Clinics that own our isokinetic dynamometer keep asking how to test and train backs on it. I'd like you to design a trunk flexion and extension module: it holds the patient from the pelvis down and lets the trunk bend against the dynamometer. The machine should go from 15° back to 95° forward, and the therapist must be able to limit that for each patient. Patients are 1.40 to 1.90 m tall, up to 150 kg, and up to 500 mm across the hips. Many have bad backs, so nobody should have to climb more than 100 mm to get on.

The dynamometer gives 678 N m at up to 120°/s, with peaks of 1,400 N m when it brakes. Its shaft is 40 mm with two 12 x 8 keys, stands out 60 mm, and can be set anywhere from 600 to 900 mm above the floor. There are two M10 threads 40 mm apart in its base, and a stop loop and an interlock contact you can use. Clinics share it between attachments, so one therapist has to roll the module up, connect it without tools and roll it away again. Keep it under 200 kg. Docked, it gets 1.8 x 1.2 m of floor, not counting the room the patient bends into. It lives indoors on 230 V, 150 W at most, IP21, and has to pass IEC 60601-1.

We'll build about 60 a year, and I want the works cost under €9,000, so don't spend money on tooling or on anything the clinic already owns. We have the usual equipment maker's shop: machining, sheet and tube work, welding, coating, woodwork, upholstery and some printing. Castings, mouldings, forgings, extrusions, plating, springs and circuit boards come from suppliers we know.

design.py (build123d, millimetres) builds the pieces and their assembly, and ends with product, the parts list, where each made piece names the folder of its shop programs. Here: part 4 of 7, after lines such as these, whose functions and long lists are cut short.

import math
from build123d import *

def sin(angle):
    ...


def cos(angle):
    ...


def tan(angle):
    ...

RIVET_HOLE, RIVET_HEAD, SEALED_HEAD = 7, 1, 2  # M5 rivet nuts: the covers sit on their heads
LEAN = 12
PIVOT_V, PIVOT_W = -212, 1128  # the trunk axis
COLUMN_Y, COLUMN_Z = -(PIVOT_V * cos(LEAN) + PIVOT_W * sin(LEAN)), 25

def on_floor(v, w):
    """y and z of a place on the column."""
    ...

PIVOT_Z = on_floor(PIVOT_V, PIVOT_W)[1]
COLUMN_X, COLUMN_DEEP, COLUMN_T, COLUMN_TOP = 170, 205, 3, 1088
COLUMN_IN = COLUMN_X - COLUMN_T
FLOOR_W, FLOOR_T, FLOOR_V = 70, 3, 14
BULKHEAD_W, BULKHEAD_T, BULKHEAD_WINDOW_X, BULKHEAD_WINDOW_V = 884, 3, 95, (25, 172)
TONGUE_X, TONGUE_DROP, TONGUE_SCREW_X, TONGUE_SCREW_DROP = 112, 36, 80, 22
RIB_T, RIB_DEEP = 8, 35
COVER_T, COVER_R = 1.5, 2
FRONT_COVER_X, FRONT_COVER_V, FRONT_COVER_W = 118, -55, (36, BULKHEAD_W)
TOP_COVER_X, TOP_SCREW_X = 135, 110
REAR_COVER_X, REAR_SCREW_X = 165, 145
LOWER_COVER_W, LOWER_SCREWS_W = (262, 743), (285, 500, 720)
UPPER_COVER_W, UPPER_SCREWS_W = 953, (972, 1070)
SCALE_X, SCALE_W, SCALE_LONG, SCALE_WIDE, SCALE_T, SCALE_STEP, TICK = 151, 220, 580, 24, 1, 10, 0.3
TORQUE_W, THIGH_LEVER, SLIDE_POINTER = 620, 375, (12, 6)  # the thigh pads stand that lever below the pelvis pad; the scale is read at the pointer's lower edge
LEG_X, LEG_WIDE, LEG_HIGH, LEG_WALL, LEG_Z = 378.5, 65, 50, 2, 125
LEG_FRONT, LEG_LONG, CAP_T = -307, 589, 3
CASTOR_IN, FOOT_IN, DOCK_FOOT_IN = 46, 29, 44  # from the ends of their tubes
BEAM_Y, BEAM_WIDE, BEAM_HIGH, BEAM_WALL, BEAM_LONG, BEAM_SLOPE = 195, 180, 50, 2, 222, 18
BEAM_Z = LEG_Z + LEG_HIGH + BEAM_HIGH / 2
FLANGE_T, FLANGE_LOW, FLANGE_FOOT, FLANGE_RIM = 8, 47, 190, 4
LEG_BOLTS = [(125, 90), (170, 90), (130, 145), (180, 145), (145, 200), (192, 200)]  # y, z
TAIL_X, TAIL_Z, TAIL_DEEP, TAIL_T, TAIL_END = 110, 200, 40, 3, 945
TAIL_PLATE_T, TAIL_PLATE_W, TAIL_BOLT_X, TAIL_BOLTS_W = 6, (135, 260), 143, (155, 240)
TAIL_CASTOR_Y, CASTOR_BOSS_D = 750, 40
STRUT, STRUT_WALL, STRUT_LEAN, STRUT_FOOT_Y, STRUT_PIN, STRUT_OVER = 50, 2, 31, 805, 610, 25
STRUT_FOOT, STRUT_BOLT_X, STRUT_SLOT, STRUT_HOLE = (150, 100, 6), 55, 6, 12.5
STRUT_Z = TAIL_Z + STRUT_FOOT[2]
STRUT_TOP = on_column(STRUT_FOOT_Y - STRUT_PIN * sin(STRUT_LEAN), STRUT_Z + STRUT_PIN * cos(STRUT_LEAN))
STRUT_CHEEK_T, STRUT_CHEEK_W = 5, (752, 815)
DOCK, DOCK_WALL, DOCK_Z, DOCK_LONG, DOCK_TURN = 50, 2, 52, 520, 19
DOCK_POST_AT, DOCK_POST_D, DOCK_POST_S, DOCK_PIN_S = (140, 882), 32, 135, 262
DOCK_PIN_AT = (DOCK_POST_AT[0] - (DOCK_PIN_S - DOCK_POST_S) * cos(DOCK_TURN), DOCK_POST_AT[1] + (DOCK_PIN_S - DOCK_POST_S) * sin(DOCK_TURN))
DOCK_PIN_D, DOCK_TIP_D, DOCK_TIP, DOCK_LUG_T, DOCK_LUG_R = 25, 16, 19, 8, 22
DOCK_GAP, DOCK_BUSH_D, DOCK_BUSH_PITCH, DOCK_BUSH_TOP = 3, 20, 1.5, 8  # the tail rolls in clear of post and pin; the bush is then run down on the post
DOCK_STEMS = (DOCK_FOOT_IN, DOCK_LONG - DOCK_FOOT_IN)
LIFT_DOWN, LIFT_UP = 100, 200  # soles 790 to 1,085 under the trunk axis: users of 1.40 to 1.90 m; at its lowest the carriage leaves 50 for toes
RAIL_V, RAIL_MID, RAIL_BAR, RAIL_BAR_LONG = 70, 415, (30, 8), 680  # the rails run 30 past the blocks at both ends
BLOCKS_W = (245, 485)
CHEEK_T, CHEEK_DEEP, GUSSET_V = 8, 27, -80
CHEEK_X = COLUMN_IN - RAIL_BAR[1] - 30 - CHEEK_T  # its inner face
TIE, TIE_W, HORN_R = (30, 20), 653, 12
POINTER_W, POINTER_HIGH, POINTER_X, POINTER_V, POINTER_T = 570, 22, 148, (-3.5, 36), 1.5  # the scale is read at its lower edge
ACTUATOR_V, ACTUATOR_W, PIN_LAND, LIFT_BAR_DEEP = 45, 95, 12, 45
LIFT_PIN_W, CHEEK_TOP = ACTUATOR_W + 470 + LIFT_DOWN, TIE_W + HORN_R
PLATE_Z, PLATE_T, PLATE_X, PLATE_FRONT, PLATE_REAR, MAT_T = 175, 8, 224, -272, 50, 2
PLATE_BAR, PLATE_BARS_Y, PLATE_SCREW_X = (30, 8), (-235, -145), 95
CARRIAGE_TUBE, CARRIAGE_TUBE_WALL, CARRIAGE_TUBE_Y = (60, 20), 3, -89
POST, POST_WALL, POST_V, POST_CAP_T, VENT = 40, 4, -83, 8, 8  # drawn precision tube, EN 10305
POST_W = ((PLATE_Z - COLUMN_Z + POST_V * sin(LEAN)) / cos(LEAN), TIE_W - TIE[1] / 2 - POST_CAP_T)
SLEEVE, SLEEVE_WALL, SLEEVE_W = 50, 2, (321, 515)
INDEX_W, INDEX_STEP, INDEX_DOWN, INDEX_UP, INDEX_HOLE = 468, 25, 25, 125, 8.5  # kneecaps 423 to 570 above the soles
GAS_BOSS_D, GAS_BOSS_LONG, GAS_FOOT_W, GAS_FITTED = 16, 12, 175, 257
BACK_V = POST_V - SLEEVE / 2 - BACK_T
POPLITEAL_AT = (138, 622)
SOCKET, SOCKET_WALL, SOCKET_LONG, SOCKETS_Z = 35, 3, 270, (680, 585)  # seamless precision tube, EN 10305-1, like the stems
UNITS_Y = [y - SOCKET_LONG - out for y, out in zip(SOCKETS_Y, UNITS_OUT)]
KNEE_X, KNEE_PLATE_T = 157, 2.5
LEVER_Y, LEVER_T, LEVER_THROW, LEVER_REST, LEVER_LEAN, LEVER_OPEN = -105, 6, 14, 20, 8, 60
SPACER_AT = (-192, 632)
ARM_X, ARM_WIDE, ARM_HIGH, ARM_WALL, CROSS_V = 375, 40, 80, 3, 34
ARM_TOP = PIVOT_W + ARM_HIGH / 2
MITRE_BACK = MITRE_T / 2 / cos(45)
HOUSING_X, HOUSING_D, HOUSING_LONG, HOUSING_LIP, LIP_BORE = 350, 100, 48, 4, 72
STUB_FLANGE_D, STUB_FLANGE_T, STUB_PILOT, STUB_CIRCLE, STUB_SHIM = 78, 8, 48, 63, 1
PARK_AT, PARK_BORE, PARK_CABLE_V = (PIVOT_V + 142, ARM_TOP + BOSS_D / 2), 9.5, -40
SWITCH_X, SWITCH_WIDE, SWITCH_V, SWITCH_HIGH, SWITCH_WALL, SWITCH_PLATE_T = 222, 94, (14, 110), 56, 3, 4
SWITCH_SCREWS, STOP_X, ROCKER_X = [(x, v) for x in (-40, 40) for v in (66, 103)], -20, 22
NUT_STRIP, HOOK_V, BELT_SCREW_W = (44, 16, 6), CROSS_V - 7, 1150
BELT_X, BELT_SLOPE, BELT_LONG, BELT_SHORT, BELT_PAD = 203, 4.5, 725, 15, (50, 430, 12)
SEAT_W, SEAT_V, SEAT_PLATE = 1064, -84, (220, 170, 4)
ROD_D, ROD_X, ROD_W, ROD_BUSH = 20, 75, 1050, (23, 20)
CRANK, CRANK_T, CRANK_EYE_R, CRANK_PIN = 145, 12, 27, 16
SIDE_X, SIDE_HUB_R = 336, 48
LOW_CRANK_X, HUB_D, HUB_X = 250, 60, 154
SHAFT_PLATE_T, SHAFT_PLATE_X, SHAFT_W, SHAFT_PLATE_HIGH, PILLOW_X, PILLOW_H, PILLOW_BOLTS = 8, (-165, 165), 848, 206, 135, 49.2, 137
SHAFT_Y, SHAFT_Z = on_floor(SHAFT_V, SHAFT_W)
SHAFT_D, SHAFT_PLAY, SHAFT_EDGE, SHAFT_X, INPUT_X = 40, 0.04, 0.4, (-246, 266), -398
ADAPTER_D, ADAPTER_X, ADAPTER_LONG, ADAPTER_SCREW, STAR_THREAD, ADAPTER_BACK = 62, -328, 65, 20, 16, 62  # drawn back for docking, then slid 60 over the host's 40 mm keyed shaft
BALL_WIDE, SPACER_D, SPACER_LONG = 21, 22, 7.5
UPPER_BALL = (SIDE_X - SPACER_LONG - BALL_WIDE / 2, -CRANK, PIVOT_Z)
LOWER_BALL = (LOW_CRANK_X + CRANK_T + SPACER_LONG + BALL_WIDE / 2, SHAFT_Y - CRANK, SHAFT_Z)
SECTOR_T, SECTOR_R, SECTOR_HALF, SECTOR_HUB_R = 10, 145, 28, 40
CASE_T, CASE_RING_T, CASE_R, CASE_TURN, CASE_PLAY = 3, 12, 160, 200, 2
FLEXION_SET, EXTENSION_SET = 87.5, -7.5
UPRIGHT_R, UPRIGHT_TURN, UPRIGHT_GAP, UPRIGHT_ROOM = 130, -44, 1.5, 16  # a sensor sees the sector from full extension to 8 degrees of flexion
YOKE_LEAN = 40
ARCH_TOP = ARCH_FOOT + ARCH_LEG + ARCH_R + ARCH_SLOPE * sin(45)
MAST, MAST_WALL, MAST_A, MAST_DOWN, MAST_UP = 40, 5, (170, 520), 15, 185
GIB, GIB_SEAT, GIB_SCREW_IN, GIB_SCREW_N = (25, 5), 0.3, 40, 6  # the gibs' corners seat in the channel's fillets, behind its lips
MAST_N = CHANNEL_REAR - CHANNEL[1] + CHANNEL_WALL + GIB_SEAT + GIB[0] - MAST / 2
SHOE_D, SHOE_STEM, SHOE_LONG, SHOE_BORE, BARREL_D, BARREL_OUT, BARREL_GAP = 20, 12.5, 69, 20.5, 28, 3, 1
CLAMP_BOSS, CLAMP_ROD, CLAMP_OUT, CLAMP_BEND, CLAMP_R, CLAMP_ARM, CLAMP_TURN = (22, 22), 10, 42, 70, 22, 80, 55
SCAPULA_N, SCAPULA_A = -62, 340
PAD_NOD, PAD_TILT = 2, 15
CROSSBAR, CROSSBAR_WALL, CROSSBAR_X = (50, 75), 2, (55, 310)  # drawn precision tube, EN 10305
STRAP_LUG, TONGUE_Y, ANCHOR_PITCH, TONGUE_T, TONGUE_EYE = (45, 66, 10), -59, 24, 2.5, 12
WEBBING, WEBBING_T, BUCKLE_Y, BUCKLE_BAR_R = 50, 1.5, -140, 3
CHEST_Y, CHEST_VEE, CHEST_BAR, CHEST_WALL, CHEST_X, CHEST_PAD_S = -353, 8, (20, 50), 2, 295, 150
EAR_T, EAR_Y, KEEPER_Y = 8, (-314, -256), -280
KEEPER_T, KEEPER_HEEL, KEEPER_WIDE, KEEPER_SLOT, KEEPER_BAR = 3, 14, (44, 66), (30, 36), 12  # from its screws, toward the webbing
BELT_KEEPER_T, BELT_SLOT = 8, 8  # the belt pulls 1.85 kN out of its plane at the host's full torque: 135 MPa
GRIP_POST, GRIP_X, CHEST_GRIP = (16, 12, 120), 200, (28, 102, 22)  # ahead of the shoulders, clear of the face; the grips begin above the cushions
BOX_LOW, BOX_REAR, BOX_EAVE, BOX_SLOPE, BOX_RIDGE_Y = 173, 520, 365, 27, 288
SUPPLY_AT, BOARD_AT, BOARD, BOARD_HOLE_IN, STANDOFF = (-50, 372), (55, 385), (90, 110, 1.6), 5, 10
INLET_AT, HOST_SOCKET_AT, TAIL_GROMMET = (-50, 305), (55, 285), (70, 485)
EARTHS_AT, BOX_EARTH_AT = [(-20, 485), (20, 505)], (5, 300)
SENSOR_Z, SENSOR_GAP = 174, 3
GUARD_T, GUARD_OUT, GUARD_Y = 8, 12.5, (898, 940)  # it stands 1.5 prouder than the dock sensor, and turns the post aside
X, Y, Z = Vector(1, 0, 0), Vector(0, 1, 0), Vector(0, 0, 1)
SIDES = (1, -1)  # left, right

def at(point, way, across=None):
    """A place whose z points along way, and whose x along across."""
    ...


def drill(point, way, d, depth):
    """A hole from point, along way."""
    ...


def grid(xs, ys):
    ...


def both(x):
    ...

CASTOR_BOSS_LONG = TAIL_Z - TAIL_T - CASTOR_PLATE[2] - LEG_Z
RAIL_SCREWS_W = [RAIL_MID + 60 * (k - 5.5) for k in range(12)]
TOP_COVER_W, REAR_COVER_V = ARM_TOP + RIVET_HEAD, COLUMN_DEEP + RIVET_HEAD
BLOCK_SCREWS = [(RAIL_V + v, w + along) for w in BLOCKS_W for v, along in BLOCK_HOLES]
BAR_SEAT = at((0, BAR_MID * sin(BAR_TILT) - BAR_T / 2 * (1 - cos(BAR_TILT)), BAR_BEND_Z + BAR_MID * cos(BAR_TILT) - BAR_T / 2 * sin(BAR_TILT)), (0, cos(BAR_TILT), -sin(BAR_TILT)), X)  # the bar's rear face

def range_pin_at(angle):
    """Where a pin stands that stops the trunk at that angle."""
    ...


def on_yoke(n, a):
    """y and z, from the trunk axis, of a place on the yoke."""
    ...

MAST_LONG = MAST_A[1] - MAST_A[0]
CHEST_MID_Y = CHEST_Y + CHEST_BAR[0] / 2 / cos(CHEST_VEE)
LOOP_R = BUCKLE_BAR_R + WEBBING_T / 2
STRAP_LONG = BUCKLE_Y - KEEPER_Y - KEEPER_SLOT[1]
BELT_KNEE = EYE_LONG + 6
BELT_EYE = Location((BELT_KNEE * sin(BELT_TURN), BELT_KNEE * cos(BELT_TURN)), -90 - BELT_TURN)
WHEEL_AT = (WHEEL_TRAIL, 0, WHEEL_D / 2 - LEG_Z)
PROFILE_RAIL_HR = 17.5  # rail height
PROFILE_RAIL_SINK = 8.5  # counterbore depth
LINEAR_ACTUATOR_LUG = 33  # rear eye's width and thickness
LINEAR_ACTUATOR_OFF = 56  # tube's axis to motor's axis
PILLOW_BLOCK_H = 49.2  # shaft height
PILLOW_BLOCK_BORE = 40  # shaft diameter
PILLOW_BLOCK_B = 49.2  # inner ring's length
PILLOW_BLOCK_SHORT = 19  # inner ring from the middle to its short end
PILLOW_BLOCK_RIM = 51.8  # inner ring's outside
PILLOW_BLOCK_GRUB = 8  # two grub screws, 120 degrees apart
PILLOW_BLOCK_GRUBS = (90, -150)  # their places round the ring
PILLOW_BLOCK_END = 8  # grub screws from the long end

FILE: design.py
def make_pillow_block_inner_ring():
    with BuildPart() as ring:
        Cylinder(PILLOW_BLOCK_RIM / 2, PILLOW_BLOCK_B, align=(Align.CENTER, Align.CENTER, Align.MIN))
        chamfer(ring.edges().filter_by(GeomType.CIRCLE), 0.6)
        Cylinder(PILLOW_BLOCK_BORE / 2, 3 * PILLOW_BLOCK_B, mode=Mode.SUBTRACT)
        for turn in PILLOW_BLOCK_GRUBS:
            way = Vector(cos(turn), sin(turn), 0)
            drill(way * PILLOW_BLOCK_RIM / 2 + Z * (PILLOW_BLOCK_B - PILLOW_BLOCK_END), -way, PILLOW_BLOCK_GRUB, PILLOW_BLOCK_RIM / 2)
    return ring.part


POWER_SUPPLY_ENCLOSED_L = 159  # length
POWER_SUPPLY_ENCLOSED_W = 97  # width
POWER_SUPPLY_ENCLOSED_H = 38  # height
POWER_SUPPLY_ENCLOSED_HOLES = [[-58.5, -38.5], [-58.5, 38.5], [58.5, -38.5], [58.5, 38.5]]  # threaded holes in the base, x and y
POWER_SUPPLY_ENCLOSED_THREAD = 3  # their thread
POWER_SUPPLY_ENCLOSED_SCREW_IN = 2  # how deep a screw may enter the base
POWER_SUPPLY_ENCLOSED_ENDS = 7  # screw terminals
POWER_SUPPLY_ENCLOSED_PITCH = 9.5  # terminals, centre to centre
POWER_SUPPLY_ENCLOSED_STEP = 17  # length of the terminals' end
POWER_SUPPLY_ENCLOSED_VENTS = [16, 10]  # ventilation holes along and across
POWER_SUPPLY_ENCLOSED_VENT_X = -8.5  # middle of the ventilation holes
POWER_SUPPLY_ENCLOSED_FAN = []  # fan diameter; none if it cools by itself

def make_power_supply_enclosed_supply():
    edge = POWER_SUPPLY_ENCLOSED_L / 2 - POWER_SUPPLY_ENCLOSED_STEP  # the cover ends here, the terminals begin
    side = -POWER_SUPPLY_ENCLOSED_W / 2 + 3 + POWER_SUPPLY_ENCLOSED_ENDS * POWER_SUPPLY_ENCLOSED_PITCH / 2  # middle of the terminals
    low = Align.CENTER, Align.CENTER, Align.MIN
    with BuildPart() as supply:
        with Locations((-POWER_SUPPLY_ENCLOSED_STEP / 2, 0, 0)):
            Box(POWER_SUPPLY_ENCLOSED_L - POWER_SUPPLY_ENCLOSED_STEP, POWER_SUPPLY_ENCLOSED_W, POWER_SUPPLY_ENCLOSED_H, align=low)
        Box(POWER_SUPPLY_ENCLOSED_L, POWER_SUPPLY_ENCLOSED_W, 1.5, align=low)
        with Locations((edge + POWER_SUPPLY_ENCLOSED_STEP / 2 - 1, side, 0)):
            Box(POWER_SUPPLY_ENCLOSED_STEP - 2, POWER_SUPPLY_ENCLOSED_ENDS * POWER_SUPPLY_ENCLOSED_PITCH + 1.5, POWER_SUPPLY_ENCLOSED_H - 13, align=low)
        with Locations(*[(edge + POWER_SUPPLY_ENCLOSED_STEP / 2 - 1, side + (k - POWER_SUPPLY_ENCLOSED_ENDS / 2) * POWER_SUPPLY_ENCLOSED_PITCH, 0) for k in range(POWER_SUPPLY_ENCLOSED_ENDS + 1)]):
            Box(POWER_SUPPLY_ENCLOSED_STEP - 2, 1.5, POWER_SUPPLY_ENCLOSED_H - 5, align=low)
        with Locations(*[(edge + POWER_SUPPLY_ENCLOSED_STEP / 2, side + (k + 0.5 - POWER_SUPPLY_ENCLOSED_ENDS / 2) * POWER_SUPPLY_ENCLOSED_PITCH, POWER_SUPPLY_ENCLOSED_H - 13) for k in range(POWER_SUPPLY_ENCLOSED_ENDS)]):
            Cylinder(POWER_SUPPLY_ENCLOSED_PITCH * 0.35, 2.5, align=low)  # terminal screws
        with Locations(*[(edge + POWER_SUPPLY_ENCLOSED_STEP / 2, side + (k + 0.5 - POWER_SUPPLY_ENCLOSED_ENDS / 2) * POWER_SUPPLY_ENCLOSED_PITCH, POWER_SUPPLY_ENCLOSED_H - 10.5) for k in range(POWER_SUPPLY_ENCLOSED_ENDS)]):
            Box(POWER_SUPPLY_ENCLOSED_PITCH * 0.6, 1, 1.6, mode=Mode.SUBTRACT)
        with Locations(Location((edge, POWER_SUPPLY_ENCLOSED_W / 2 - 5, POWER_SUPPLY_ENCLOSED_H / 2), (0, 90, 0))):
            Cylinder(2.5, 4, align=low)  # trims the output voltage
        with Locations((POWER_SUPPLY_ENCLOSED_VENT_X, 0, POWER_SUPPLY_ENCLOSED_H)):
            with GridLocations(8, 8, *POWER_SUPPLY_ENCLOSED_VENTS):
                Cylinder(2.5, 2, mode=Mode.SUBTRACT)
        for fan in POWER_SUPPLY_ENCLOSED_FAN:
            with BuildSketch(Plane.XY.offset(POWER_SUPPLY_ENCLOSED_H)):
                with Locations((-POWER_SUPPLY_ENCLOSED_L / 2 + fan / 2 + 8, 0)):
                    for r in (1, 0.78, 0.56):
                        Circle(r * fan / 2)
                        Circle(r * fan / 2 - 4, mode=Mode.SUBTRACT)
                    Rectangle(fan, 3, mode=Mode.SUBTRACT)
                    Rectangle(3, fan, mode=Mode.SUBTRACT)
            extrude(amount=-1, mode=Mode.SUBTRACT)
        with Locations(*[(x, y, 0) for x, y in POWER_SUPPLY_ENCLOSED_HOLES]):
            Cylinder(POWER_SUPPLY_ENCLOSED_THREAD / 2, POWER_SUPPLY_ENCLOSED_SCREW_IN, align=low, mode=Mode.SUBTRACT)
    return supply.part


def make_power_supply_enclosed_terminal_cover():
    edge = POWER_SUPPLY_ENCLOSED_L / 2 - POWER_SUPPLY_ENCLOSED_STEP
    with BuildPart() as cover:
        with Locations((edge + 0.3, -POWER_SUPPLY_ENCLOSED_W / 2 + 3 + POWER_SUPPLY_ENCLOSED_ENDS * POWER_SUPPLY_ENCLOSED_PITCH / 2, POWER_SUPPLY_ENCLOSED_H - 0.5)):
            Box(POWER_SUPPLY_ENCLOSED_STEP - 0.3, POWER_SUPPLY_ENCLOSED_ENDS * POWER_SUPPLY_ENCLOSED_PITCH + 1.5, 1.2, align=(Align.MIN, Align.CENTER, Align.MAX))
        with Locations((POWER_SUPPLY_ENCLOSED_L / 2, -POWER_SUPPLY_ENCLOSED_W / 2 + 3 + POWER_SUPPLY_ENCLOSED_ENDS * POWER_SUPPLY_ENCLOSED_PITCH / 2, POWER_SUPPLY_ENCLOSED_H - 0.5)):
            Box(1.2, POWER_SUPPLY_ENCLOSED_ENDS * POWER_SUPPLY_ENCLOSED_PITCH + 1.5, 7, align=(Align.MAX, Align.CENTER, Align.MAX))
    return cover.part


IEC_INLET_SWITCH_W = 50  # overall width
IEC_INLET_SWITCH_H = 51.5  # overall height
IEC_INLET_SWITCH_CORE = 31  # width of the flange without its screw lugs
IEC_INLET_SWITCH_T = 3  # flange thickness
IEC_INLET_SWITCH_CUT_W = 27.5  # cut-out width
IEC_INLET_SWITCH_CUT_H = 47.5  # cut-out height
IEC_INLET_SWITCH_CUT_R = 2  # largest corner radius of the cut-out
IEC_INLET_SWITCH_SCREWS = [-20, 20]  # screws from the middle, along x; none if it snaps in
IEC_INLET_SWITCH_SCREW = 3.4  # screw hole, countersunk for M3
IEC_INLET_SWITCH_CLIPS = []  # sides with a snap, -1 and 1; none if it is screwed
IEC_INLET_SWITCH_PANEL = 5  # panel thickness (snap-in: exact, screwed: the most)
IEC_INLET_SWITCH_INLET_Y = -13.5  # middle of the inlet from the middle of the cut-out
IEC_INLET_SWITCH_FUSE_Y = [0.3]  # middle of the fuse drawer; none without a fuse
IEC_INLET_SWITCH_SWITCH_Y = 14  # middle of the switch
IEC_INLET_SWITCH_TILT = 9  # the rocker's tilt to either side
IEC_INLET_SWITCH_BEHIND = 24  # depth of the body behind the panel's outside
IEC_INLET_SWITCH_TAB = 4.8  # tab width, 0.8 thick
IEC_INLET_SWITCH_TAB_L = 8  # tab length


def make_iec_inlet_switch_inlet():
    floor = IEC_INLET_SWITCH_T - 16.5  # the pins stand on it
    with BuildPart() as inlet:
        with BuildSketch():
            RectangleRounded(IEC_INLET_SWITCH_CORE, IEC_INLET_SWITCH_H, 2)
            for x in IEC_INLET_SWITCH_SCREWS:
                with Locations((x, 0)):
                    Circle(IEC_INLET_SWITCH_W / 2 - abs(x))
            make_hull()
        extrude(amount=IEC_INLET_SWITCH_T)
        with BuildSketch():
            RectangleRounded(IEC_INLET_SWITCH_CUT_W - 0.4, IEC_INLET_SWITCH_CUT_H - 0.4, IEC_INLET_SWITCH_CUT_R + 0.3)
        extrude(amount=-IEC_INLET_SWITCH_BEHIND)
        with BuildSketch(Plane.XY.offset(IEC_INLET_SWITCH_T)):
            with Locations((0, IEC_INLET_SWITCH_INLET_Y)):
                Polygon((-12.3, -8.3), (12.3, -8.3), (12.3, 3.3), (7.3, 8.3), (-7.3, 8.3), (-12.3, 3.3), align=None)
        extrude(amount=-16.5, mode=Mode.SUBTRACT)
        with Locations((-7, IEC_INLET_SWITCH_INLET_Y - 2, floor - 0.5), (7, IEC_INLET_SWITCH_INLET_Y - 2, floor - 0.5), (0, IEC_INLET_SWITCH_INLET_Y + 2, floor - 0.5)):
            Box(2, 4, 15.5, align=(Align.CENTER, Align.CENTER, Align.MIN))
        with Locations((-7, IEC_INLET_SWITCH_INLET_Y - 2, -IEC_INLET_SWITCH_BEHIND), (7, IEC_INLET_SWITCH_INLET_Y - 2, -IEC_INLET_SWITCH_BEHIND), (0, IEC_INLET_SWITCH_INLET_Y + 2, -IEC_INLET_SWITCH_BEHIND), *[(x, IEC_INLET_SWITCH_SWITCH_Y + y, -IEC_INLET_SWITCH_BEHIND) for x in (-4, 4) for y in (-3.5, 3.5)]):
            Box(0.8, IEC_INLET_SWITCH_TAB, 2 * IEC_INLET_SWITCH_TAB_L)
        with Locations((0, IEC_INLET_SWITCH_SWITCH_Y, IEC_INLET_SWITCH_T)):
            Box(19.2, 13, 18, mode=Mode.SUBTRACT)  # the rocker's well
        for x in IEC_INLET_SWITCH_SCREWS:
            with Locations((x, 0, IEC_INLET_SWITCH_T)):
                CounterSinkHole(IEC_INLET_SWITCH_SCREW / 2, 3.2)
        for side in IEC_INLET_SWITCH_CLIPS:  # snaps that spring out behind the panel
            with BuildSketch(Plane.XZ):
                Polygon((side * (IEC_INLET_SWITCH_CUT_W / 2 - 0.5), -IEC_INLET_SWITCH_PANEL - 0.1), (side * (IEC_INLET_SWITCH_CUT_W / 2 + 1), -IEC_INLET_SWITCH_PANEL - 0.1), (side * (IEC_INLET_SWITCH_CUT_W / 2 - 0.5), -IEC_INLET_SWITCH_PANEL - 7), align=None)
            extrude(amount=4, both=True)
        for y in IEC_INLET_SWITCH_FUSE_Y:
            with BuildSketch(Plane.XY.offset(IEC_INLET_SWITCH_T)):
                with Locations((0, y)):
                    Rectangle(24, 8)
                    Rectangle(23, 7, mode=Mode.SUBTRACT)
                with Locations((0, y - 3)):
                    Rectangle(7, 2)  # notch to pull the drawer out
            extrude(amount=-1.5, mode=Mode.SUBTRACT)
    return inlet.part


def make_iec_inlet_switch_rocker():
    with BuildPart() as rocker:
        with BuildSketch(Plane.XZ):
            Polygon((-8.8, 3.2), (0, 1.8), (8.8, 3.2), (8.2, -3), (-8.2, -3), align=None)
        extrude(amount=6.3, both=True)
        Cylinder(1, 13, rotation=(90, 0, 0))  # its trunnions
    return rocker.part.moved(Location((0, IEC_INLET_SWITCH_SWITCH_Y, IEC_INLET_SWITCH_T - 1), (0, -IEC_INLET_SWITCH_TILT, 0)))


EMERGENCY_STOP_D = 22  # threaded body in the hole
EMERGENCY_STOP_COLLAR = 29.5  # collar diameter
EMERGENCY_STOP_COLLAR_H = 11  # collar height
EMERGENCY_STOP_HEAD = 40  # mushroom head diameter
EMERGENCY_STOP_HEAD_H = 19  # head height
EMERGENCY_STOP_RISE = 39  # head's top above the panel, without a key
EMERGENCY_STOP_TRAVEL = 5  # travel to the latch
EMERGENCY_STOP_KEY_D = 0  # lock barrel in the head, 0 for twist release
EMERGENCY_STOP_PANEL = 2  # panel thickness that it is drawn for
EMERGENCY_STOP_MAX_PANEL = 5  # thickest panel
EMERGENCY_STOP_NUT = 29  # fixing ring diameter
EMERGENCY_STOP_NUT_H = 6  # fixing ring height
EMERGENCY_STOP_DEEP = 47  # depth behind the panel's front, without solder tabs
EMERGENCY_STOP_BLOCK_W = 10  # width of one contact block
EMERGENCY_STOP_BLOCK_L = 38  # length of the contact blocks
EMERGENCY_STOP_BLOCKS = 2  # contact blocks side by side
EMERGENCY_STOP_SCREW = 5.5  # head of a terminal screw, turned from behind (0: solder tabs)
EMERGENCY_STOP_TERM_W = 0  # solder tab's width (0: screw terminals)
EMERGENCY_STOP_TERM_T = 0  # solder tab's thickness
EMERGENCY_STOP_TERM_L = 0  # solder tab's length


def make_emergency_stop_body():
    with BuildPart() as body:
        Cylinder(EMERGENCY_STOP_COLLAR / 2, EMERGENCY_STOP_COLLAR_H, align=(Align.CENTER, Align.CENTER, Align.MIN))
        fillet(body.edges().group_by(Axis.Z)[-1], 1.2)
        Cylinder(EMERGENCY_STOP_D / 2, EMERGENCY_STOP_MAX_PANEL + EMERGENCY_STOP_NUT_H + 2, rotation=(180, 0, 0), align=(Align.CENTER, Align.CENTER, Align.MIN))
        with Locations((0, 0, EMERGENCY_STOP_COLLAR_H)):
            Cylinder(0.41 * EMERGENCY_STOP_D + 0.15, 2 * EMERGENCY_STOP_TRAVEL + 2, mode=Mode.SUBTRACT)  # the head's stem slides here
    return body.part


def make_emergency_stop_head():
    with BuildPart() as head:
        with Locations((0, 0, EMERGENCY_STOP_RISE - EMERGENCY_STOP_HEAD_H / 2)):
            Cylinder(EMERGENCY_STOP_HEAD / 2, EMERGENCY_STOP_HEAD_H)
        fillet(head.edges().group_by(Axis.Z)[-1], 0.5 * EMERGENCY_STOP_HEAD_H)
        fillet(head.edges().group_by(Axis.Z)[0], 1.5)
        with Locations((0, 0, EMERGENCY_STOP_COLLAR_H - 0.8)):
            Cylinder(0.41 * EMERGENCY_STOP_D, EMERGENCY_STOP_RISE - EMERGENCY_STOP_COLLAR_H - 2, align=(Align.CENTER, Align.CENTER, Align.MIN))
        if EMERGENCY_STOP_KEY_D:
            with Locations((0, 0, EMERGENCY_STOP_RISE - 1)):
                Cylinder(EMERGENCY_STOP_KEY_D / 2, 5, align=(Align.CENTER, Align.CENTER, Align.MIN))
            with Locations((0, 0, EMERGENCY_STOP_RISE + 4)):
                Box(2, 0.55 * EMERGENCY_STOP_KEY_D, 6, mode=Mode.SUBTRACT)  # keyway
        else:
            with BuildSketch(Plane.XY.offset(EMERGENCY_STOP_RISE)):  # arrows that show the way to turn
                for a in (0, 120, 240):
                    SlotArc(CenterArc((0, 0), 0.19 * EMERGENCY_STOP_HEAD, a, 60), 0.035 * EMERGENCY_STOP_HEAD)
                    with Locations(Location((0.19 * EMERGENCY_STOP_HEAD * math.cos(math.radians(a)), 0.19 * EMERGENCY_STOP_HEAD * math.sin(math.radians(a)), 0), (0, 0, a + 30))):
                        RegularPolygon(0.07 * EMERGENCY_STOP_HEAD, 3)
            extrude(amount=-0.7, mode=Mode.SUBTRACT)
    return head.part


def make_emergency_stop_nut():
    with BuildPart() as nut:
        with Locations((0, 0, -EMERGENCY_STOP_PANEL - EMERGENCY_STOP_NUT_H / 2)):
            Cylinder(EMERGENCY_STOP_NUT / 2, EMERGENCY_STOP_NUT_H)
            with PolarLocations(EMERGENCY_STOP_NUT / 2, 12):
                Cylinder(0.05 * EMERGENCY_STOP_NUT, EMERGENCY_STOP_NUT_H, mode=Mode.SUBTRACT)
            Cylinder(EMERGENCY_STOP_D / 2, EMERGENCY_STOP_NUT_H, mode=Mode.SUBTRACT)
    return nut.part


def make_emergency_stop_contacts():
    top = -EMERGENCY_STOP_MAX_PANEL - EMERGENCY_STOP_NUT_H - 2
    with BuildPart() as contacts:
        with Locations((0, 0, top - 3)):
            Box(EMERGENCY_STOP_COLLAR, EMERGENCY_STOP_COLLAR, 6)  # coupling on the body's end
        fillet(contacts.edges().filter_by(Axis.Z), 2)
        with Locations((0, 0, (top - 6 - EMERGENCY_STOP_DEEP) / 2)):
            with GridLocations(EMERGENCY_STOP_BLOCK_W, 0, EMERGENCY_STOP_BLOCKS, 1):
                Box(EMERGENCY_STOP_BLOCK_W - 0.3, EMERGENCY_STOP_BLOCK_L, EMERGENCY_STOP_DEEP + top - 6)
        if EMERGENCY_STOP_SCREW:
            with GridLocations(EMERGENCY_STOP_BLOCK_W, EMERGENCY_STOP_BLOCK_L, EMERGENCY_STOP_BLOCKS, 2):
                with Locations((0, 0, 8 - EMERGENCY_STOP_DEEP)):
                    Box(4.5, 12, 4.5, mode=Mode.SUBTRACT)  # the wire goes in at the block's end
            with GridLocations(EMERGENCY_STOP_BLOCK_W, EMERGENCY_STOP_BLOCK_L - 10, EMERGENCY_STOP_BLOCKS, 2):
                with Locations((0, 0, -EMERGENCY_STOP_DEEP)):
                    Cylinder(EMERGENCY_STOP_SCREW / 2 + 0.5, 6, mode=Mode.SUBTRACT)
                with Locations((0, 0, 2.2 - EMERGENCY_STOP_DEEP)):
                    Cylinder(EMERGENCY_STOP_SCREW / 2, 2.4)  # terminal screw, sunk
                with Locations((0, 0, 1 - EMERGENCY_STOP_DEEP)):
                    Box(EMERGENCY_STOP_SCREW, 1, 1.6, mode=Mode.SUBTRACT)
        else:
            with Locations((0, 0, -EMERGENCY_STOP_DEEP - EMERGENCY_STOP_TERM_L / 2)):
                with GridLocations(EMERGENCY_STOP_BLOCK_W, EMERGENCY_STOP_BLOCK_L - 1.6 * EMERGENCY_STOP_TERM_W, EMERGENCY_STOP_BLOCKS, 2):
                    Box(EMERGENCY_STOP_TERM_W, EMERGENCY_STOP_TERM_T, EMERGENCY_STOP_TERM_L)
    return contacts.part


ROCKER_SWITCH_L = 31  # rim length, in front of the panel
ROCKER_SWITCH_W = 25  # rim width
ROCKER_SWITCH_RIM = 2.2  # rim thickness
ROCKER_SWITCH_CUT_L = 28.5  # cut-out length
ROCKER_SWITCH_CUT_W = 22  # cut-out width
ROCKER_SWITCH_PANEL_MIN = 0.8  # thinnest panel
ROCKER_SWITCH_PANEL_MAX = 3  # thickest panel
ROCKER_SWITCH_DEPTH = 17  # body depth behind the panel's front, without the tabs
ROCKER_SWITCH_TILT = 8  # tilt of the rocker to either side
ROCKER_SWITCH_TAB_W = 6.3  # width of the push-on tabs
ROCKER_SWITCH_TAB_L = 9  # length of the tabs
ROCKER_SWITCH_TABS = [[0, -5.5], [0, 5.5], [10, -5.5], [10, 5.5]]  # tabs' places, x and y


def make_rocker_switch_housing():
    with BuildPart() as housing:
        with Locations((0, 0, ROCKER_SWITCH_RIM / 2)):
            Box(ROCKER_SWITCH_L, ROCKER_SWITCH_W, ROCKER_SWITCH_RIM)
        fillet(housing.edges().filter_by(Axis.Z), 1)
        chamfer(housing.faces().sort_by(Axis.Z)[-1].edges(), 0.5)
        with Locations((0, 0, -ROCKER_SWITCH_DEPTH / 2)):
            Box(ROCKER_SWITCH_CUT_L - 0.3, ROCKER_SWITCH_CUT_W - 0.3, ROCKER_SWITCH_DEPTH)
        with BuildSketch(Plane.XZ):  # snap wedges at both ends; their slopes take every panel thickness
            end = ROCKER_SWITCH_CUT_L / 2 - 0.2
            Polygon((end, -ROCKER_SWITCH_PANEL_MIN), (end + 0.75, -ROCKER_SWITCH_PANEL_MAX - 0.4), (end, -ROCKER_SWITCH_DEPTH * 0.65), align=None)
            mirror(about=Plane.YZ)
        extrude(amount=ROCKER_SWITCH_CUT_W * 0.22, both=True)
        with Locations((0, 0, -2.5 - ROCKER_SWITCH_L / 10)):  # well for the rocker
            Box(ROCKER_SWITCH_CUT_L - 2.3, ROCKER_SWITCH_CUT_W - 1.7, ROCKER_SWITCH_L, align=(Align.CENTER, Align.CENTER, Align.MIN), mode=Mode.SUBTRACT)
        with Locations(Location((0, 0, ROCKER_SWITCH_RIM / 2), (90, 0, 0))):
            Cylinder(0.65, ROCKER_SWITCH_CUT_W - 0.8, mode=Mode.SUBTRACT)  # the rocker's pivots snap in here
        with Locations(*[(x, y, -ROCKER_SWITCH_DEPTH - ROCKER_SWITCH_TAB_L / 2) for x, y in ROCKER_SWITCH_TABS]):
            Box(0.8, ROCKER_SWITCH_TAB_W, ROCKER_SWITCH_TAB_L)
        with Locations(*[Location((x, y, -ROCKER_SWITCH_DEPTH - ROCKER_SWITCH_TAB_L * 0.6), (0, 90, 0)) for x, y in ROCKER_SWITCH_TABS]):
            Cylinder(ROCKER_SWITCH_TAB_W / 7, 2, mode=Mode.SUBTRACT)
    return housing.part


def make_rocker_switch_rocker():
    r, slope = ROCKER_SWITCH_CUT_L / 2 - 1.3, math.tan(math.radians(ROCKER_SWITCH_TILT))
    top = ROCKER_SWITCH_RIM / 2 + 0.3  # height of the V's bottom above the pivot
    with BuildPart() as level:
        with BuildSketch(Plane.XZ):
            Circle(r)
            Polygon((0, top), (r, top + r * slope), (r, -2), (-r, -2), (-r, top + r * slope), align=None, mode=Mode.INTERSECT)
        extrude(amount=ROCKER_SWITCH_CUT_W / 2 - 1, both=True)
        with Locations(Location((0, 0, 0), (90, 0, 0))):
            Cylinder(0.6, ROCKER_SWITCH_CUT_W - 0.9)
        with BuildSketch(Plane(Location((0.55 * r, 0, top + 0.55 * r * slope), (0, -ROCKER_SWITCH_TILT, 0)))):
            Rectangle(r * 0.4, 0.6)  # I: on
        extrude(amount=-0.2, mode=Mode.SUBTRACT)
        with BuildSketch(Plane(Location((-0.55 * r, 0, top + 0.55 * r * slope), (0, ROCKER_SWITCH_TILT, 0)))):
            Circle(r * 0.2)  # O: off
            Circle(r * 0.2 - 0.5, mode=Mode.SUBTRACT)
        extrude(amount=-0.2, mode=Mode.SUBTRACT)
    with BuildPart() as rocker:
        with Locations(Location((0, 0, ROCKER_SWITCH_RIM / 2), (0, -ROCKER_SWITCH_TILT, 0))):
            add(level.part)
    return rocker.part


CIRCULAR_GX_RING = 4  # pins on the circle
CIRCULAR_GX_MID = 0  # pins in the middle, 0 or 1
CIRCULAR_GX_PC = 7.6  # pins' circle
CIRCULAR_GX_PIND = 1.5  # pin diameter
CIRCULAR_GX_THREAD = 16  # thread, pitch 1 mm
CIRCULAR_GX_FRONT = 11.5  # from the panel's back to the front end
CIRCULAR_GX_FLANGE = 19  # flange diameter
CIRCULAR_GX_FT = 2.5  # flange thickness
CIRCULAR_GX_REAR = 16  # diameter behind the flange
CIRCULAR_GX_BACK = 7.5  # from the panel's back to the insert's end
CIRCULAR_GX_CUP = 4.5  # length of the solder cups
CIRCULAR_GX_L = 23.5  # length overall
CIRCULAR_GX_INSIDE = 13.2  # bore for the plug
CIRCULAR_GX_NUT = 18  # nut across flats
CIRCULAR_GX_NUTT = 2  # nut thickness


def make_circular_gx_shell():
    with BuildPart() as shell:
        with BuildSketch(Plane.XY.offset(-CIRCULAR_GX_BACK)):
            Circle(CIRCULAR_GX_REAR / 2)
        extrude(amount=CIRCULAR_GX_BACK)
        with BuildSketch(Plane.XY.offset(-CIRCULAR_GX_FT)):
            Circle(CIRCULAR_GX_FLANGE / 2)
        extrude(amount=CIRCULAR_GX_FT)
        with BuildSketch():
            Circle(CIRCULAR_GX_THREAD / 2)
        extrude(amount=CIRCULAR_GX_FRONT)
        chamfer(shell.faces().sort_by(Axis.Z)[-1].edges(), 0.4)
        Cylinder(CIRCULAR_GX_INSIDE / 2, 3 * CIRCULAR_GX_L, mode=Mode.SUBTRACT)
        with Locations((0, CIRCULAR_GX_INSIDE / 2, 0)):  # the slot for the plug's key
            Box(2.2, 1.2, CIRCULAR_GX_FRONT + 1, align=(Align.CENTER, Align.CENTER, Align.MIN), mode=Mode.SUBTRACT)
    return shell.part


def make_circular_gx_insert():
    with BuildPart() as insert:
        with Locations((0, 0, -CIRCULAR_GX_BACK)):
            Cylinder(CIRCULAR_GX_INSIDE / 2 + 0.02, CIRCULAR_GX_BACK + 1, align=(Align.CENTER, Align.CENTER, Align.MIN))
        with PolarLocations(CIRCULAR_GX_PC / 2, CIRCULAR_GX_RING, start_angle=90 + 180 / CIRCULAR_GX_RING):
            Cylinder(CIRCULAR_GX_PIND / 2 + 0.03, 3 * CIRCULAR_GX_L, mode=Mode.SUBTRACT)
        if CIRCULAR_GX_MID:
            Cylinder(CIRCULAR_GX_PIND / 2 + 0.03, 3 * CIRCULAR_GX_L, mode=Mode.SUBTRACT)
    return insert.part


def make_circular_gx_pins():
    with BuildPart() as pins:
        with BuildSketch(Plane.XY.offset(-CIRCULAR_GX_BACK - CIRCULAR_GX_CUP)) as ends:
            with PolarLocations(CIRCULAR_GX_PC / 2, CIRCULAR_GX_RING, start_angle=90 + 180 / CIRCULAR_GX_RING):
                Circle(CIRCULAR_GX_PIND / 2)
            if CIRCULAR_GX_MID:
                Circle(CIRCULAR_GX_PIND / 2)
        extrude(amount=CIRCULAR_GX_L - 2)
        chamfer(pins.faces().group_by(Axis.Z)[-1].edges(), 0.2 * CIRCULAR_GX_PIND)
        with BuildSketch(Plane.XY.offset(-CIRCULAR_GX_BACK - CIRCULAR_GX_CUP)):  # hollow ends for the solder
            with PolarLocations(CIRCULAR_GX_PC / 2, CIRCULAR_GX_RING, start_angle=90 + 180 / CIRCULAR_GX_RING):
                Circle(0.32 * CIRCULAR_GX_PIND)
            if CIRCULAR_GX_MID:
                Circle(0.32 * CIRCULAR_GX_PIND)
        extrude(amount=CIRCULAR_GX_CUP - 0.5, mode=Mode.SUBTRACT)
    return pins.part


def make_circular_gx_nut():
    with BuildPart() as nut:
        with BuildSketch(Plane.XY.offset(2)):
            RegularPolygon(CIRCULAR_GX_NUT / 2, 6, major_radius=False)
            Circle(CIRCULAR_GX_THREAD / 2 + 0.04, mode=Mode.SUBTRACT)
        extrude(amount=CIRCULAR_GX_NUTT)
    return nut.part


# ---------------------------------------------------------------- where each copy stands

COLUMN = Location((0, COLUMN_Y, COLUMN_Z), (-LEAN, 0, 0))
YOKE = Location((0, 0, PIVOT_Z), (-YOKE_LEAN, 0, 0))
PAD = Location(YOKE.position + Vector(0, *on_yoke(SCAPULA_N, SCAPULA_A)), (-PAD_NOD, 0, 0))
SHAFT = Pos(0, SHAFT_Y, SHAFT_Z)
REAR, UP = Vector(0, cos(LEAN), -sin(LEAN)), Vector(0, sin(LEAN), cos(LEAN))  # of the column
BACK, ALOFT = Vector(0, *on_yoke(1, 0)), Vector(0, *on_yoke(0, 1))  # of the yoke
HOME, FLIP = Location(), Rot(180, 0, 0)


def side(x):
    """For a plate whose outline is drawn in y and z, from x to the left."""
    return at((x, 0, 0), X, Y)


def pair(x, thickness, frame=HOME):
    return [frame * side(x), frame * side(-x - thickness)]


def face(y):
    """For a plate whose outline is drawn in x and z, from y forward."""
    return at((0, y, 0), -Y, X)


def on(frames, *spots):
    return [frame * spot for frame in frames for spot in spots]


def heads(points, z, turn=HOME):
    return [Pos(*point, z) * turn for point in points]


def rearward(points, v, way=Y):
    return [COLUMN * at((x, v, w), way, X) for x, w in points]


LEGS = [at((s * LEG_X, LEG_FRONT, LEG_Z + LEG_HIGH / 2), Y, X) for s in SIDES]
BEAMS = [at((s * (COLUMN_X + FLANGE_T), BEAM_Y, BEAM_Z), s * X, s * Y) for s in SIDES]
STEMS_Y = (LEG_FRONT + CASTOR_IN, LEG_FRONT + LEG_LONG - FOOT_IN)
CASTORS = [Location((LEG_X, STEMS_Y[0], LEG_Z), (0, 0, 8)), Location((-LEG_X, STEMS_Y[0], LEG_Z), (0, 0, -24)), Location((0, TAIL_CASTOR_Y, LEG_Z), (0, 0, -90))]
DOCK_WAY = Vector(-cos(DOCK_TURN), sin(DOCK_TURN), 0)
DOCK_BAR = at(Vector(*DOCK_POST_AT, DOCK_Z + DOCK / 2) - DOCK_WAY * DOCK_POST_S, DOCK_WAY, Z.cross(DOCK_WAY))
RAILS = [COLUMN * at((s * (COLUMN_IN - RAIL_BAR[1]), RAIL_V, RAIL_MID), -s * X, Z) for s in SIDES]
ACTUATOR = COLUMN * Pos(0, ACTUATOR_V, ACTUATOR_W)
LIFT_PINS = [COLUMN * at((0, ACTUATOR_V - s * (LINEAR_ACTUATOR_LUG / 2 + 1), w), s * Y) for s, w in ((-1, ACTUATOR_W), (1, LIFT_PIN_W))]
INDEX = COLUMN * at((SLEEVE / 2, POST_V, INDEX_W), X, Y)
GAS_FOOT, GAS_HEAD = [COLUMN * at((-SLEEVE / 2 - GAS_BOSS_LONG, POST_V, w), -X, -Z) for w in (GAS_FOOT_W, GAS_FOOT_W + GAS_FITTED)]  # rod down
PARK = COLUMN * at((-HOUSING_X - 2, *PARK_AT), -X, Y)
UNITS = [Location((0, y, z), (0, turn, 0)) for y, z, turn in zip(UNITS_Y, SOCKETS_Z, (0, 180))]
LEVERS = on(UNITS, Pos(0, LEVER_Y, 0))
KNEES = on(UNITS, *[BAR_SEAT * Rot(0, 0, turn) * Pos(KNEE_X, 0, 0) for turn in (0, 180)])
CLAMP_ARMS = on(UNITS, HOME, Rot(0, 180, 0))
MITRES = [COLUMN * at((s * (ARM_X - MITRE_BACK), CROSS_V, PIVOT_W), (s, -1, 0), (s, 1, 0)) for s in SIDES]  # z from the cross tube toward the arm
PIVOTS = [at((s * HOUSING_X, 0, PIVOT_Z), s * X, Y) for s in SIDES]
STUBS = [at((s * (SIDE_X - STUB_SHIM), 0, PIVOT_Z), s * X, Y) for s in SIDES]
BEARINGS = on(PIVOTS, Pos(0, 0, HOUSING_LIP))
SWITCH = COLUMN * Pos(SWITCH_X, 0, ARM_TOP + SWITCH_PLATE_T)
STOP_BUTTON, ROCKER = [SWITCH * at((x, SWITCH_V[1], (SWITCH_HIGH - SWITCH_WALL) / 2), Y, across) for x, across in ((STOP_X, X), (ROCKER_X, Z))]
SEAT_AXIS = COLUMN * at((0, 0, ROD_W), Y, X)
PILLOWS = [COLUMN * at((s * PILLOW_X, COLUMN_DEEP + SHAFT_PLATE_T, SHAFT_W), Y, s * Z) for s in SIDES]
INSERTS = on(PILLOWS, Location((0, PILLOW_BLOCK_SHORT, PILLOW_BLOCK_H), (90, 0, 0)))
HUBS = [SHAFT * at((s * HUB_X, 0, 0), s * X, Y) for s in SIDES]
ADAPTER = SHAFT * at((ADAPTER_X, 0, 0), -X, -Y)
STAR_SCREW = ADAPTER * at((0, (SHAFT_D - SHAFT_PLAY) / 2 + STAR_THREAD, ADAPTER_SCREW), Y)
CASE = SHAFT * Rot(-LEAN, 0, 0) * side(-COLUMN_X - CASE_T - CASE_RING_T / 2) * Rot(0, 0, CASE_TURN)  # z = 0 is its middle
CASE_OUT = CASE_T + CASE_RING_T / 2
RANGE_PINS = on([CASE], *heads([range_pin_at(angle) for angle in (FLEXION_SET, EXTENSION_SET)], -CASE_OUT, FLIP))
UPRIGHT_X = -COLUMN_X - CASE_OUT + SECTOR_T / 2 + UPRIGHT_GAP  # the sensor's face
BALLS = [at((s * ball[0], *ball[1:]), s * inward * X, Y) for ball, inward in ((UPPER_BALL, -1), (LOWER_BALL, 1)) for s in SIDES]  # z toward the pin's head
COUPLER_WAYS = [(low.position - top.position).normalized() for top, low in zip(BALLS[:2], BALLS[2:])]
ROD_ENDS = [at(BALLS[k + end].position, way * (1 if end else -1), X.cross(way).normalized()) for k, way in enumerate(COUPLER_WAYS) for end in (0, 2)]
PIN_SEAT = -BALL_WIDE / 2 - SPACER_LONG - CRANK_T
MAST_FOOT = YOKE * Pos(0, MAST_N, MAST_A[0])
GIBS = [MAST_FOOT * at((s * MAST / 2, GIB_SCREW_N, MAST_LONG / 2), s * X, Y) for s in SIDES]
MAST_LEVER = YOKE * at((0, MAST_N + MAST / 2 + SHOE_LONG, ARCH_TOP), Y, (-sin(CLAMP_TURN), 0, cos(CLAMP_TURN)))
SHOE = YOKE * at((0, MAST_N + MAST / 2, ARCH_TOP), Y)
CROSSBARS = [PAD * at((s * CROSSBAR_X[0], 0, 0), s * X, Y) for s in SIDES]
TONGUES = [PAD * at((s * CROSSBAR_X[1], TONGUE_Y, 0), s * X, Y) for s in SIDES] + [COLUMN * at((-BELT_X, HOOK_V, COLUMN_TOP), -Z, Y)]
CHEST_BARS = [PAD * at((0, CHEST_MID_Y, 0), (s * cos(CHEST_VEE), sin(CHEST_VEE), 0), (-s * sin(CHEST_VEE), cos(CHEST_VEE), 0)) for s in SIDES]
GRIPS = [PAD * Pos(s * GRIP_X, CHEST_MID_Y + GRIP_X * tan(CHEST_VEE), CHEST_BAR[1] / 2) for s in SIDES]
STRAP_X = CHEST_X + EAR_T + KEEPER_T + WEBBING_T
STRAPS = [PAD * at((s * (STRAP_X + BUCKLE_BAR_R), BUCKLE_Y, 0), -s * Z, Y) for s in SIDES]
BELT_KEEPER_V = CROSS_V + ARM_WIDE / 2 + NUT_STRIP[2]
BELT = at((BELT_X, *on_floor(BELT_KEEPER_V + BELT_KEEPER_T + WEBBING_T / 2, BELT_SCREW_W - KEEPER_SLOT[1] - BELT_KNEE)), X, (0, cos(BELT_SLOPE), sin(BELT_SLOPE)))
BELT_CUSHION = BELT * at((-WEBBING_T / 2, BELT_PAD[1] / 2 + BELT_SHORT - BELT_LONG, 0), -X, Z)
BUCKLES = STRAPS + [BELT * Location((LOOP_R, -BELT_LONG, 0), (0, 0, -90))]
KEEPERS = [PAD * at((s * (CHEST_X + EAR_T), KEEPER_Y, 0), s * X, Y) for s in SIDES]
BELT_KEEPER = COLUMN * at((BELT_X, BELT_KEEPER_V, BELT_SCREW_W), Y, -Z)
EYES = on(STRAPS, Pos(-STRAP_LONG, -LOOP_R)) + [BELT * BELT_EYE]
SUPPLY = Location((*SUPPLY_AT, TAIL_Z), (0, 0, 90))
INLET = at((INLET_AT[0], BOX_REAR, INLET_AT[1]), Y, -X)
HOST_SOCKET = at((HOST_SOCKET_AT[0], BOX_REAR - COVER_T, HOST_SOCKET_AT[1]), Y, -X)
EARTHS = [at((*point, TAIL_Z), Z, -X) for point in EARTHS_AT] + [at((BOX_EARTH_AT[0], BOX_REAR - COVER_T, BOX_EARTH_AT[1]), -Y, -Z)]  # on bare, masked metal
MOTOR_LEAD = (-0.9 * LINEAR_ACTUATOR_OFF, ACTUATOR_V, ACTUATOR_W + LINEAR_ACTUATOR_LUG / 2 - 16)

FINGER_V = FRONT_COVER_V + COVER_T + RIVET_HEAD + BULKHEAD_T  # its rear face
SENSOR_X = DOCK_POST_AT[0] - DOCK_POST_D / 2 - SENSOR_GAP
CUSHIONS = {
    "knee": on(KNEES, Pos(0, 0, KNEE_PLATE_T)),
    "popliteal": rearward(grid(both(POPLITEAL_AT[0]), POPLITEAL_AT[1:]), BACK_V, -Y),
    "spacer": [at((s * SOCKET / 2, *SPACER_AT), s * X, Y) for s in SIDES],
    "seat": rearward([(0, SEAT_W)], SEAT_V - SEAT_PLATE[2], -Y),
    "scapular": [PAD * face(-CROSSBAR[0] / 2)],
    "chest": on(CHEST_BARS, at((CHEST_BAR[0] / 2, 0, CHEST_PAD_S), X, Z)),
}

places = {
    # base
    "Leg": LEGS,
    "Leg cap": on(LEGS, FLIP, Pos(0, 0, LEG_LONG)),
    "Nut plate": heads(grid(both(LEG_X), STEMS_Y), LEG_Z + LEG_WALL) + [DOCK_BAR * at((0, DOCK_WALL - DOCK / 2, z), Y, Z) for z in DOCK_STEMS],
    "Cross beam": BEAMS,
    "Beam cap": on(BEAMS, at((0, 0, BEAM_LONG), (0, tan(BEAM_SLOPE), 1), X)),
    "Leg flange": pair(COLUMN_X, FLANGE_T),
    "Leg bolt": [at((s * COLUMN_IN, y, z), -s * X) for s in SIDES for y, z in LEG_BOLTS],
    "Castor head": CASTORS, "Castor fork": CASTORS, "Castor wheel": on(CASTORS, Pos(WHEEL_AT)),
    "Levelling foot": heads(grid(both(LEG_X), STEMS_Y[1:]), 0),
    "Docking foot": [DOCK_BAR * at((0, -DOCK / 2 - DOCK_Z, z), Y) for z in DOCK_STEMS],
    "Foot nut": heads(grid(both(LEG_X), STEMS_Y[1:]), LEG_Z, FLIP) + [DOCK_BAR * at((0, -DOCK / 2, z), -Y) for z in DOCK_STEMS],
    "Tail": [Pos(0, 0, TAIL_Z)],
    "Tail plate": [COLUMN * face(COLUMN_DEEP + TAIL_PLATE_T)],
    "Tail bolt": rearward(grid(both(TAIL_BOLT_X), TAIL_BOLTS_W), COLUMN_DEEP + TAIL_PLATE_T) + heads(grid(both(STRUT_BOLT_X), [STRUT_FOOT_Y]), STRUT_Z),
    "Tail nut": rearward(grid(both(TAIL_BOLT_X), TAIL_BOLTS_W), COLUMN_DEEP - COLUMN_T, -Y) + heads(grid(both(STRUT_BOLT_X), [STRUT_FOOT_Y]), TAIL_Z - TAIL_T, FLIP),
    "Castor plate": [Pos(0, TAIL_CASTOR_Y, LEG_Z + CASTOR_BOSS_LONG)],
    "Castor boss": [Pos(0, TAIL_CASTOR_Y, LEG_Z)],
    "Docking lug": [Pos(*DOCK_POST_AT, TAIL_Z - DOCK_LUG_T)],
    "Sensor guard": [Pos(TAIL_X, 0, SENSOR_Z - GUARD_T / 2)],
    "Strut": [Location((0, STRUT_FOOT_Y, STRUT_Z), (STRUT_LEAN, 0, 0))],
    "Strut foot": [Pos(0, STRUT_FOOT_Y, TAIL_Z)],
    "Strut cheek": pair(STRUT / 2, STRUT_CHEEK_T, COLUMN),
    "Strut sleeve": [COLUMN * at((STRUT_WALL - STRUT / 2, *STRUT_TOP), X)],
    "Strut bolt": [COLUMN * at((STRUT / 2 + STRUT_CHEEK_T, *STRUT_TOP), X)],
    "Strut nut": [COLUMN * at((-STRUT / 2 - STRUT_CHEEK_T, *STRUT_TOP), -X)],
    "Strut plug": [Location((0, STRUT_FOOT_Y, STRUT_Z), (STRUT_LEAN, 0, 0)) * Pos(0, 0, STRUT_PIN + STRUT_OVER)],
    "Docking bar": [DOCK_BAR],
    "Docking bar plug": on([DOCK_BAR], FLIP, Pos(0, 0, DOCK_LONG)),
    "Docking post": [Pos(*DOCK_POST_AT, DOCK_Z + DOCK)],
    "Docking pin": [Pos(*DOCK_PIN_AT, DOCK_Z + DOCK)],
    "Docking pin screw": [Pos(*DOCK_PIN_AT, DOCK_Z + DOCK - DOCK_WALL) * FLIP],
    "Docking bush": [Pos(*DOCK_POST_AT, TAIL_Z)],
    "Docking screw": [Pos(*DOCK_POST_AT, TAIL_Z + DOCK_BUSH_TOP)],
    # column
    "Column side left": [COLUMN], "Column side right": [COLUMN],
    "Column floor": [COLUMN * Pos(0, 0, FLOOR_W)],
    "Bulkhead": [COLUMN * Pos(0, 0, BULKHEAD_W)],
    "Actuator rib": [COLUMN * face(ACTUATOR_V + RIB_T / 2)],
    "Rail bar": [COLUMN * Location((s * (COLUMN_IN - RAIL_BAR[1] / 2), RAIL_V, RAIL_MID), (0, 0, s * 90)) for s in SIDES],
    "Shaft plate": [COLUMN * face(COLUMN_DEEP + SHAFT_PLATE_T)],
    "Front cover": [COLUMN], "Seat housing": [COLUMN],
    "Top cover": [COLUMN * Pos(0, 0, TOP_COVER_W)],
    "Lower rear cover": [COLUMN * face(REAR_COVER_V + COVER_T)], "Upper rear cover": [COLUMN * face(REAR_COVER_V + COVER_T)],
    "Front rivet nut": rearward(grid(both(TONGUE_SCREW_X), (FLOOR_W - TONGUE_SCREW_DROP, BULKHEAD_W - TONGUE_SCREW_DROP)), FRONT_COVER_V + COVER_T + RIVET_HEAD, -Y),
    "Top rivet nut": on([COLUMN], *heads(grid(both(TOP_SCREW_X), [CROSS_V]), ARM_TOP)),
    "Rear rivet nut": rearward(grid(both(REAR_SCREW_X), LOWER_SCREWS_W + UPPER_SCREWS_W), COLUMN_DEEP),
    "Front cover screw": rearward(grid(both(TONGUE_SCREW_X), (FLOOR_W - TONGUE_SCREW_DROP, BULKHEAD_W - TONGUE_SCREW_DROP)), FRONT_COVER_V, -Y),
    "Top cover screw": on([COLUMN], *heads(grid(both(TOP_SCREW_X), [CROSS_V]), TOP_COVER_W + COVER_T)),
    "Rear cover screw": rearward(grid(both(REAR_SCREW_X), LOWER_SCREWS_W + UPPER_SCREWS_W), REAR_COVER_V + COVER_T),
    "Height scale": rearward([(SCALE_X, SCALE_W)], 0, -Y),
    "Torque scale": rearward([(-SCALE_X, TORQUE_W)], 0, -Y),
    # footplate lift
    "Rail": RAILS,
    "Rail block": on(RAILS, *[Pos(w - RAIL_MID, 0, 0) for w in BLOCKS_W]),
    "Rail screw": on(RAILS, *[Pos(w - RAIL_MID, 0, PROFILE_RAIL_HR - PROFILE_RAIL_SINK) for w in RAIL_SCREWS_W]),
    "Block screw": [COLUMN * at((s * CHEEK_X, v, w), -s * X) for s in SIDES for v, w in BLOCK_SCREWS],
    "Actuator housing": [ACTUATOR], "Actuator motor": [ACTUATOR], "Actuator rod": [ACTUATOR * Pos(0, 0, LIFT_DOWN)],
    "Actuator pin": LIFT_PINS,
    "Actuator nut": on(LIFT_PINS, FLIP),
    "Carriage cheek": pair(CHEEK_X, CHEEK_T, COLUMN),
    "Scale pointer": [COLUMN * Pos(0, 0, POINTER_W)],
    "Lift bar": [COLUMN * face(ACTUATOR_V + RIB_T / 2)],
    "Carriage tube": [at((0, CARRIAGE_TUBE_Y, PLATE_Z - CARRIAGE_TUBE[1] / 2), X, Y)],
    "Plate bar": [at((0, y, PLATE_Z - PLATE_BAR[1] / 2), X, Y) for y in PLATE_BARS_Y],
    "Post": [COLUMN * Pos(0, POST_V, POST_W[0])],
    "Post cap": [COLUMN * Pos(0, POST_V, POST_W[1])],
    "Tie bar": [COLUMN * Pos(0, POST_V, TIE_W)],
    "Tie screw": [COLUMN * at((s * (CHEEK_X + CHEEK_T), POST_V, TIE_W), s * X) for s in SIDES],
    "Post screw": [COLUMN * Pos(0, POST_V, TIE_W + TIE[1] / 2 - 0.05)],
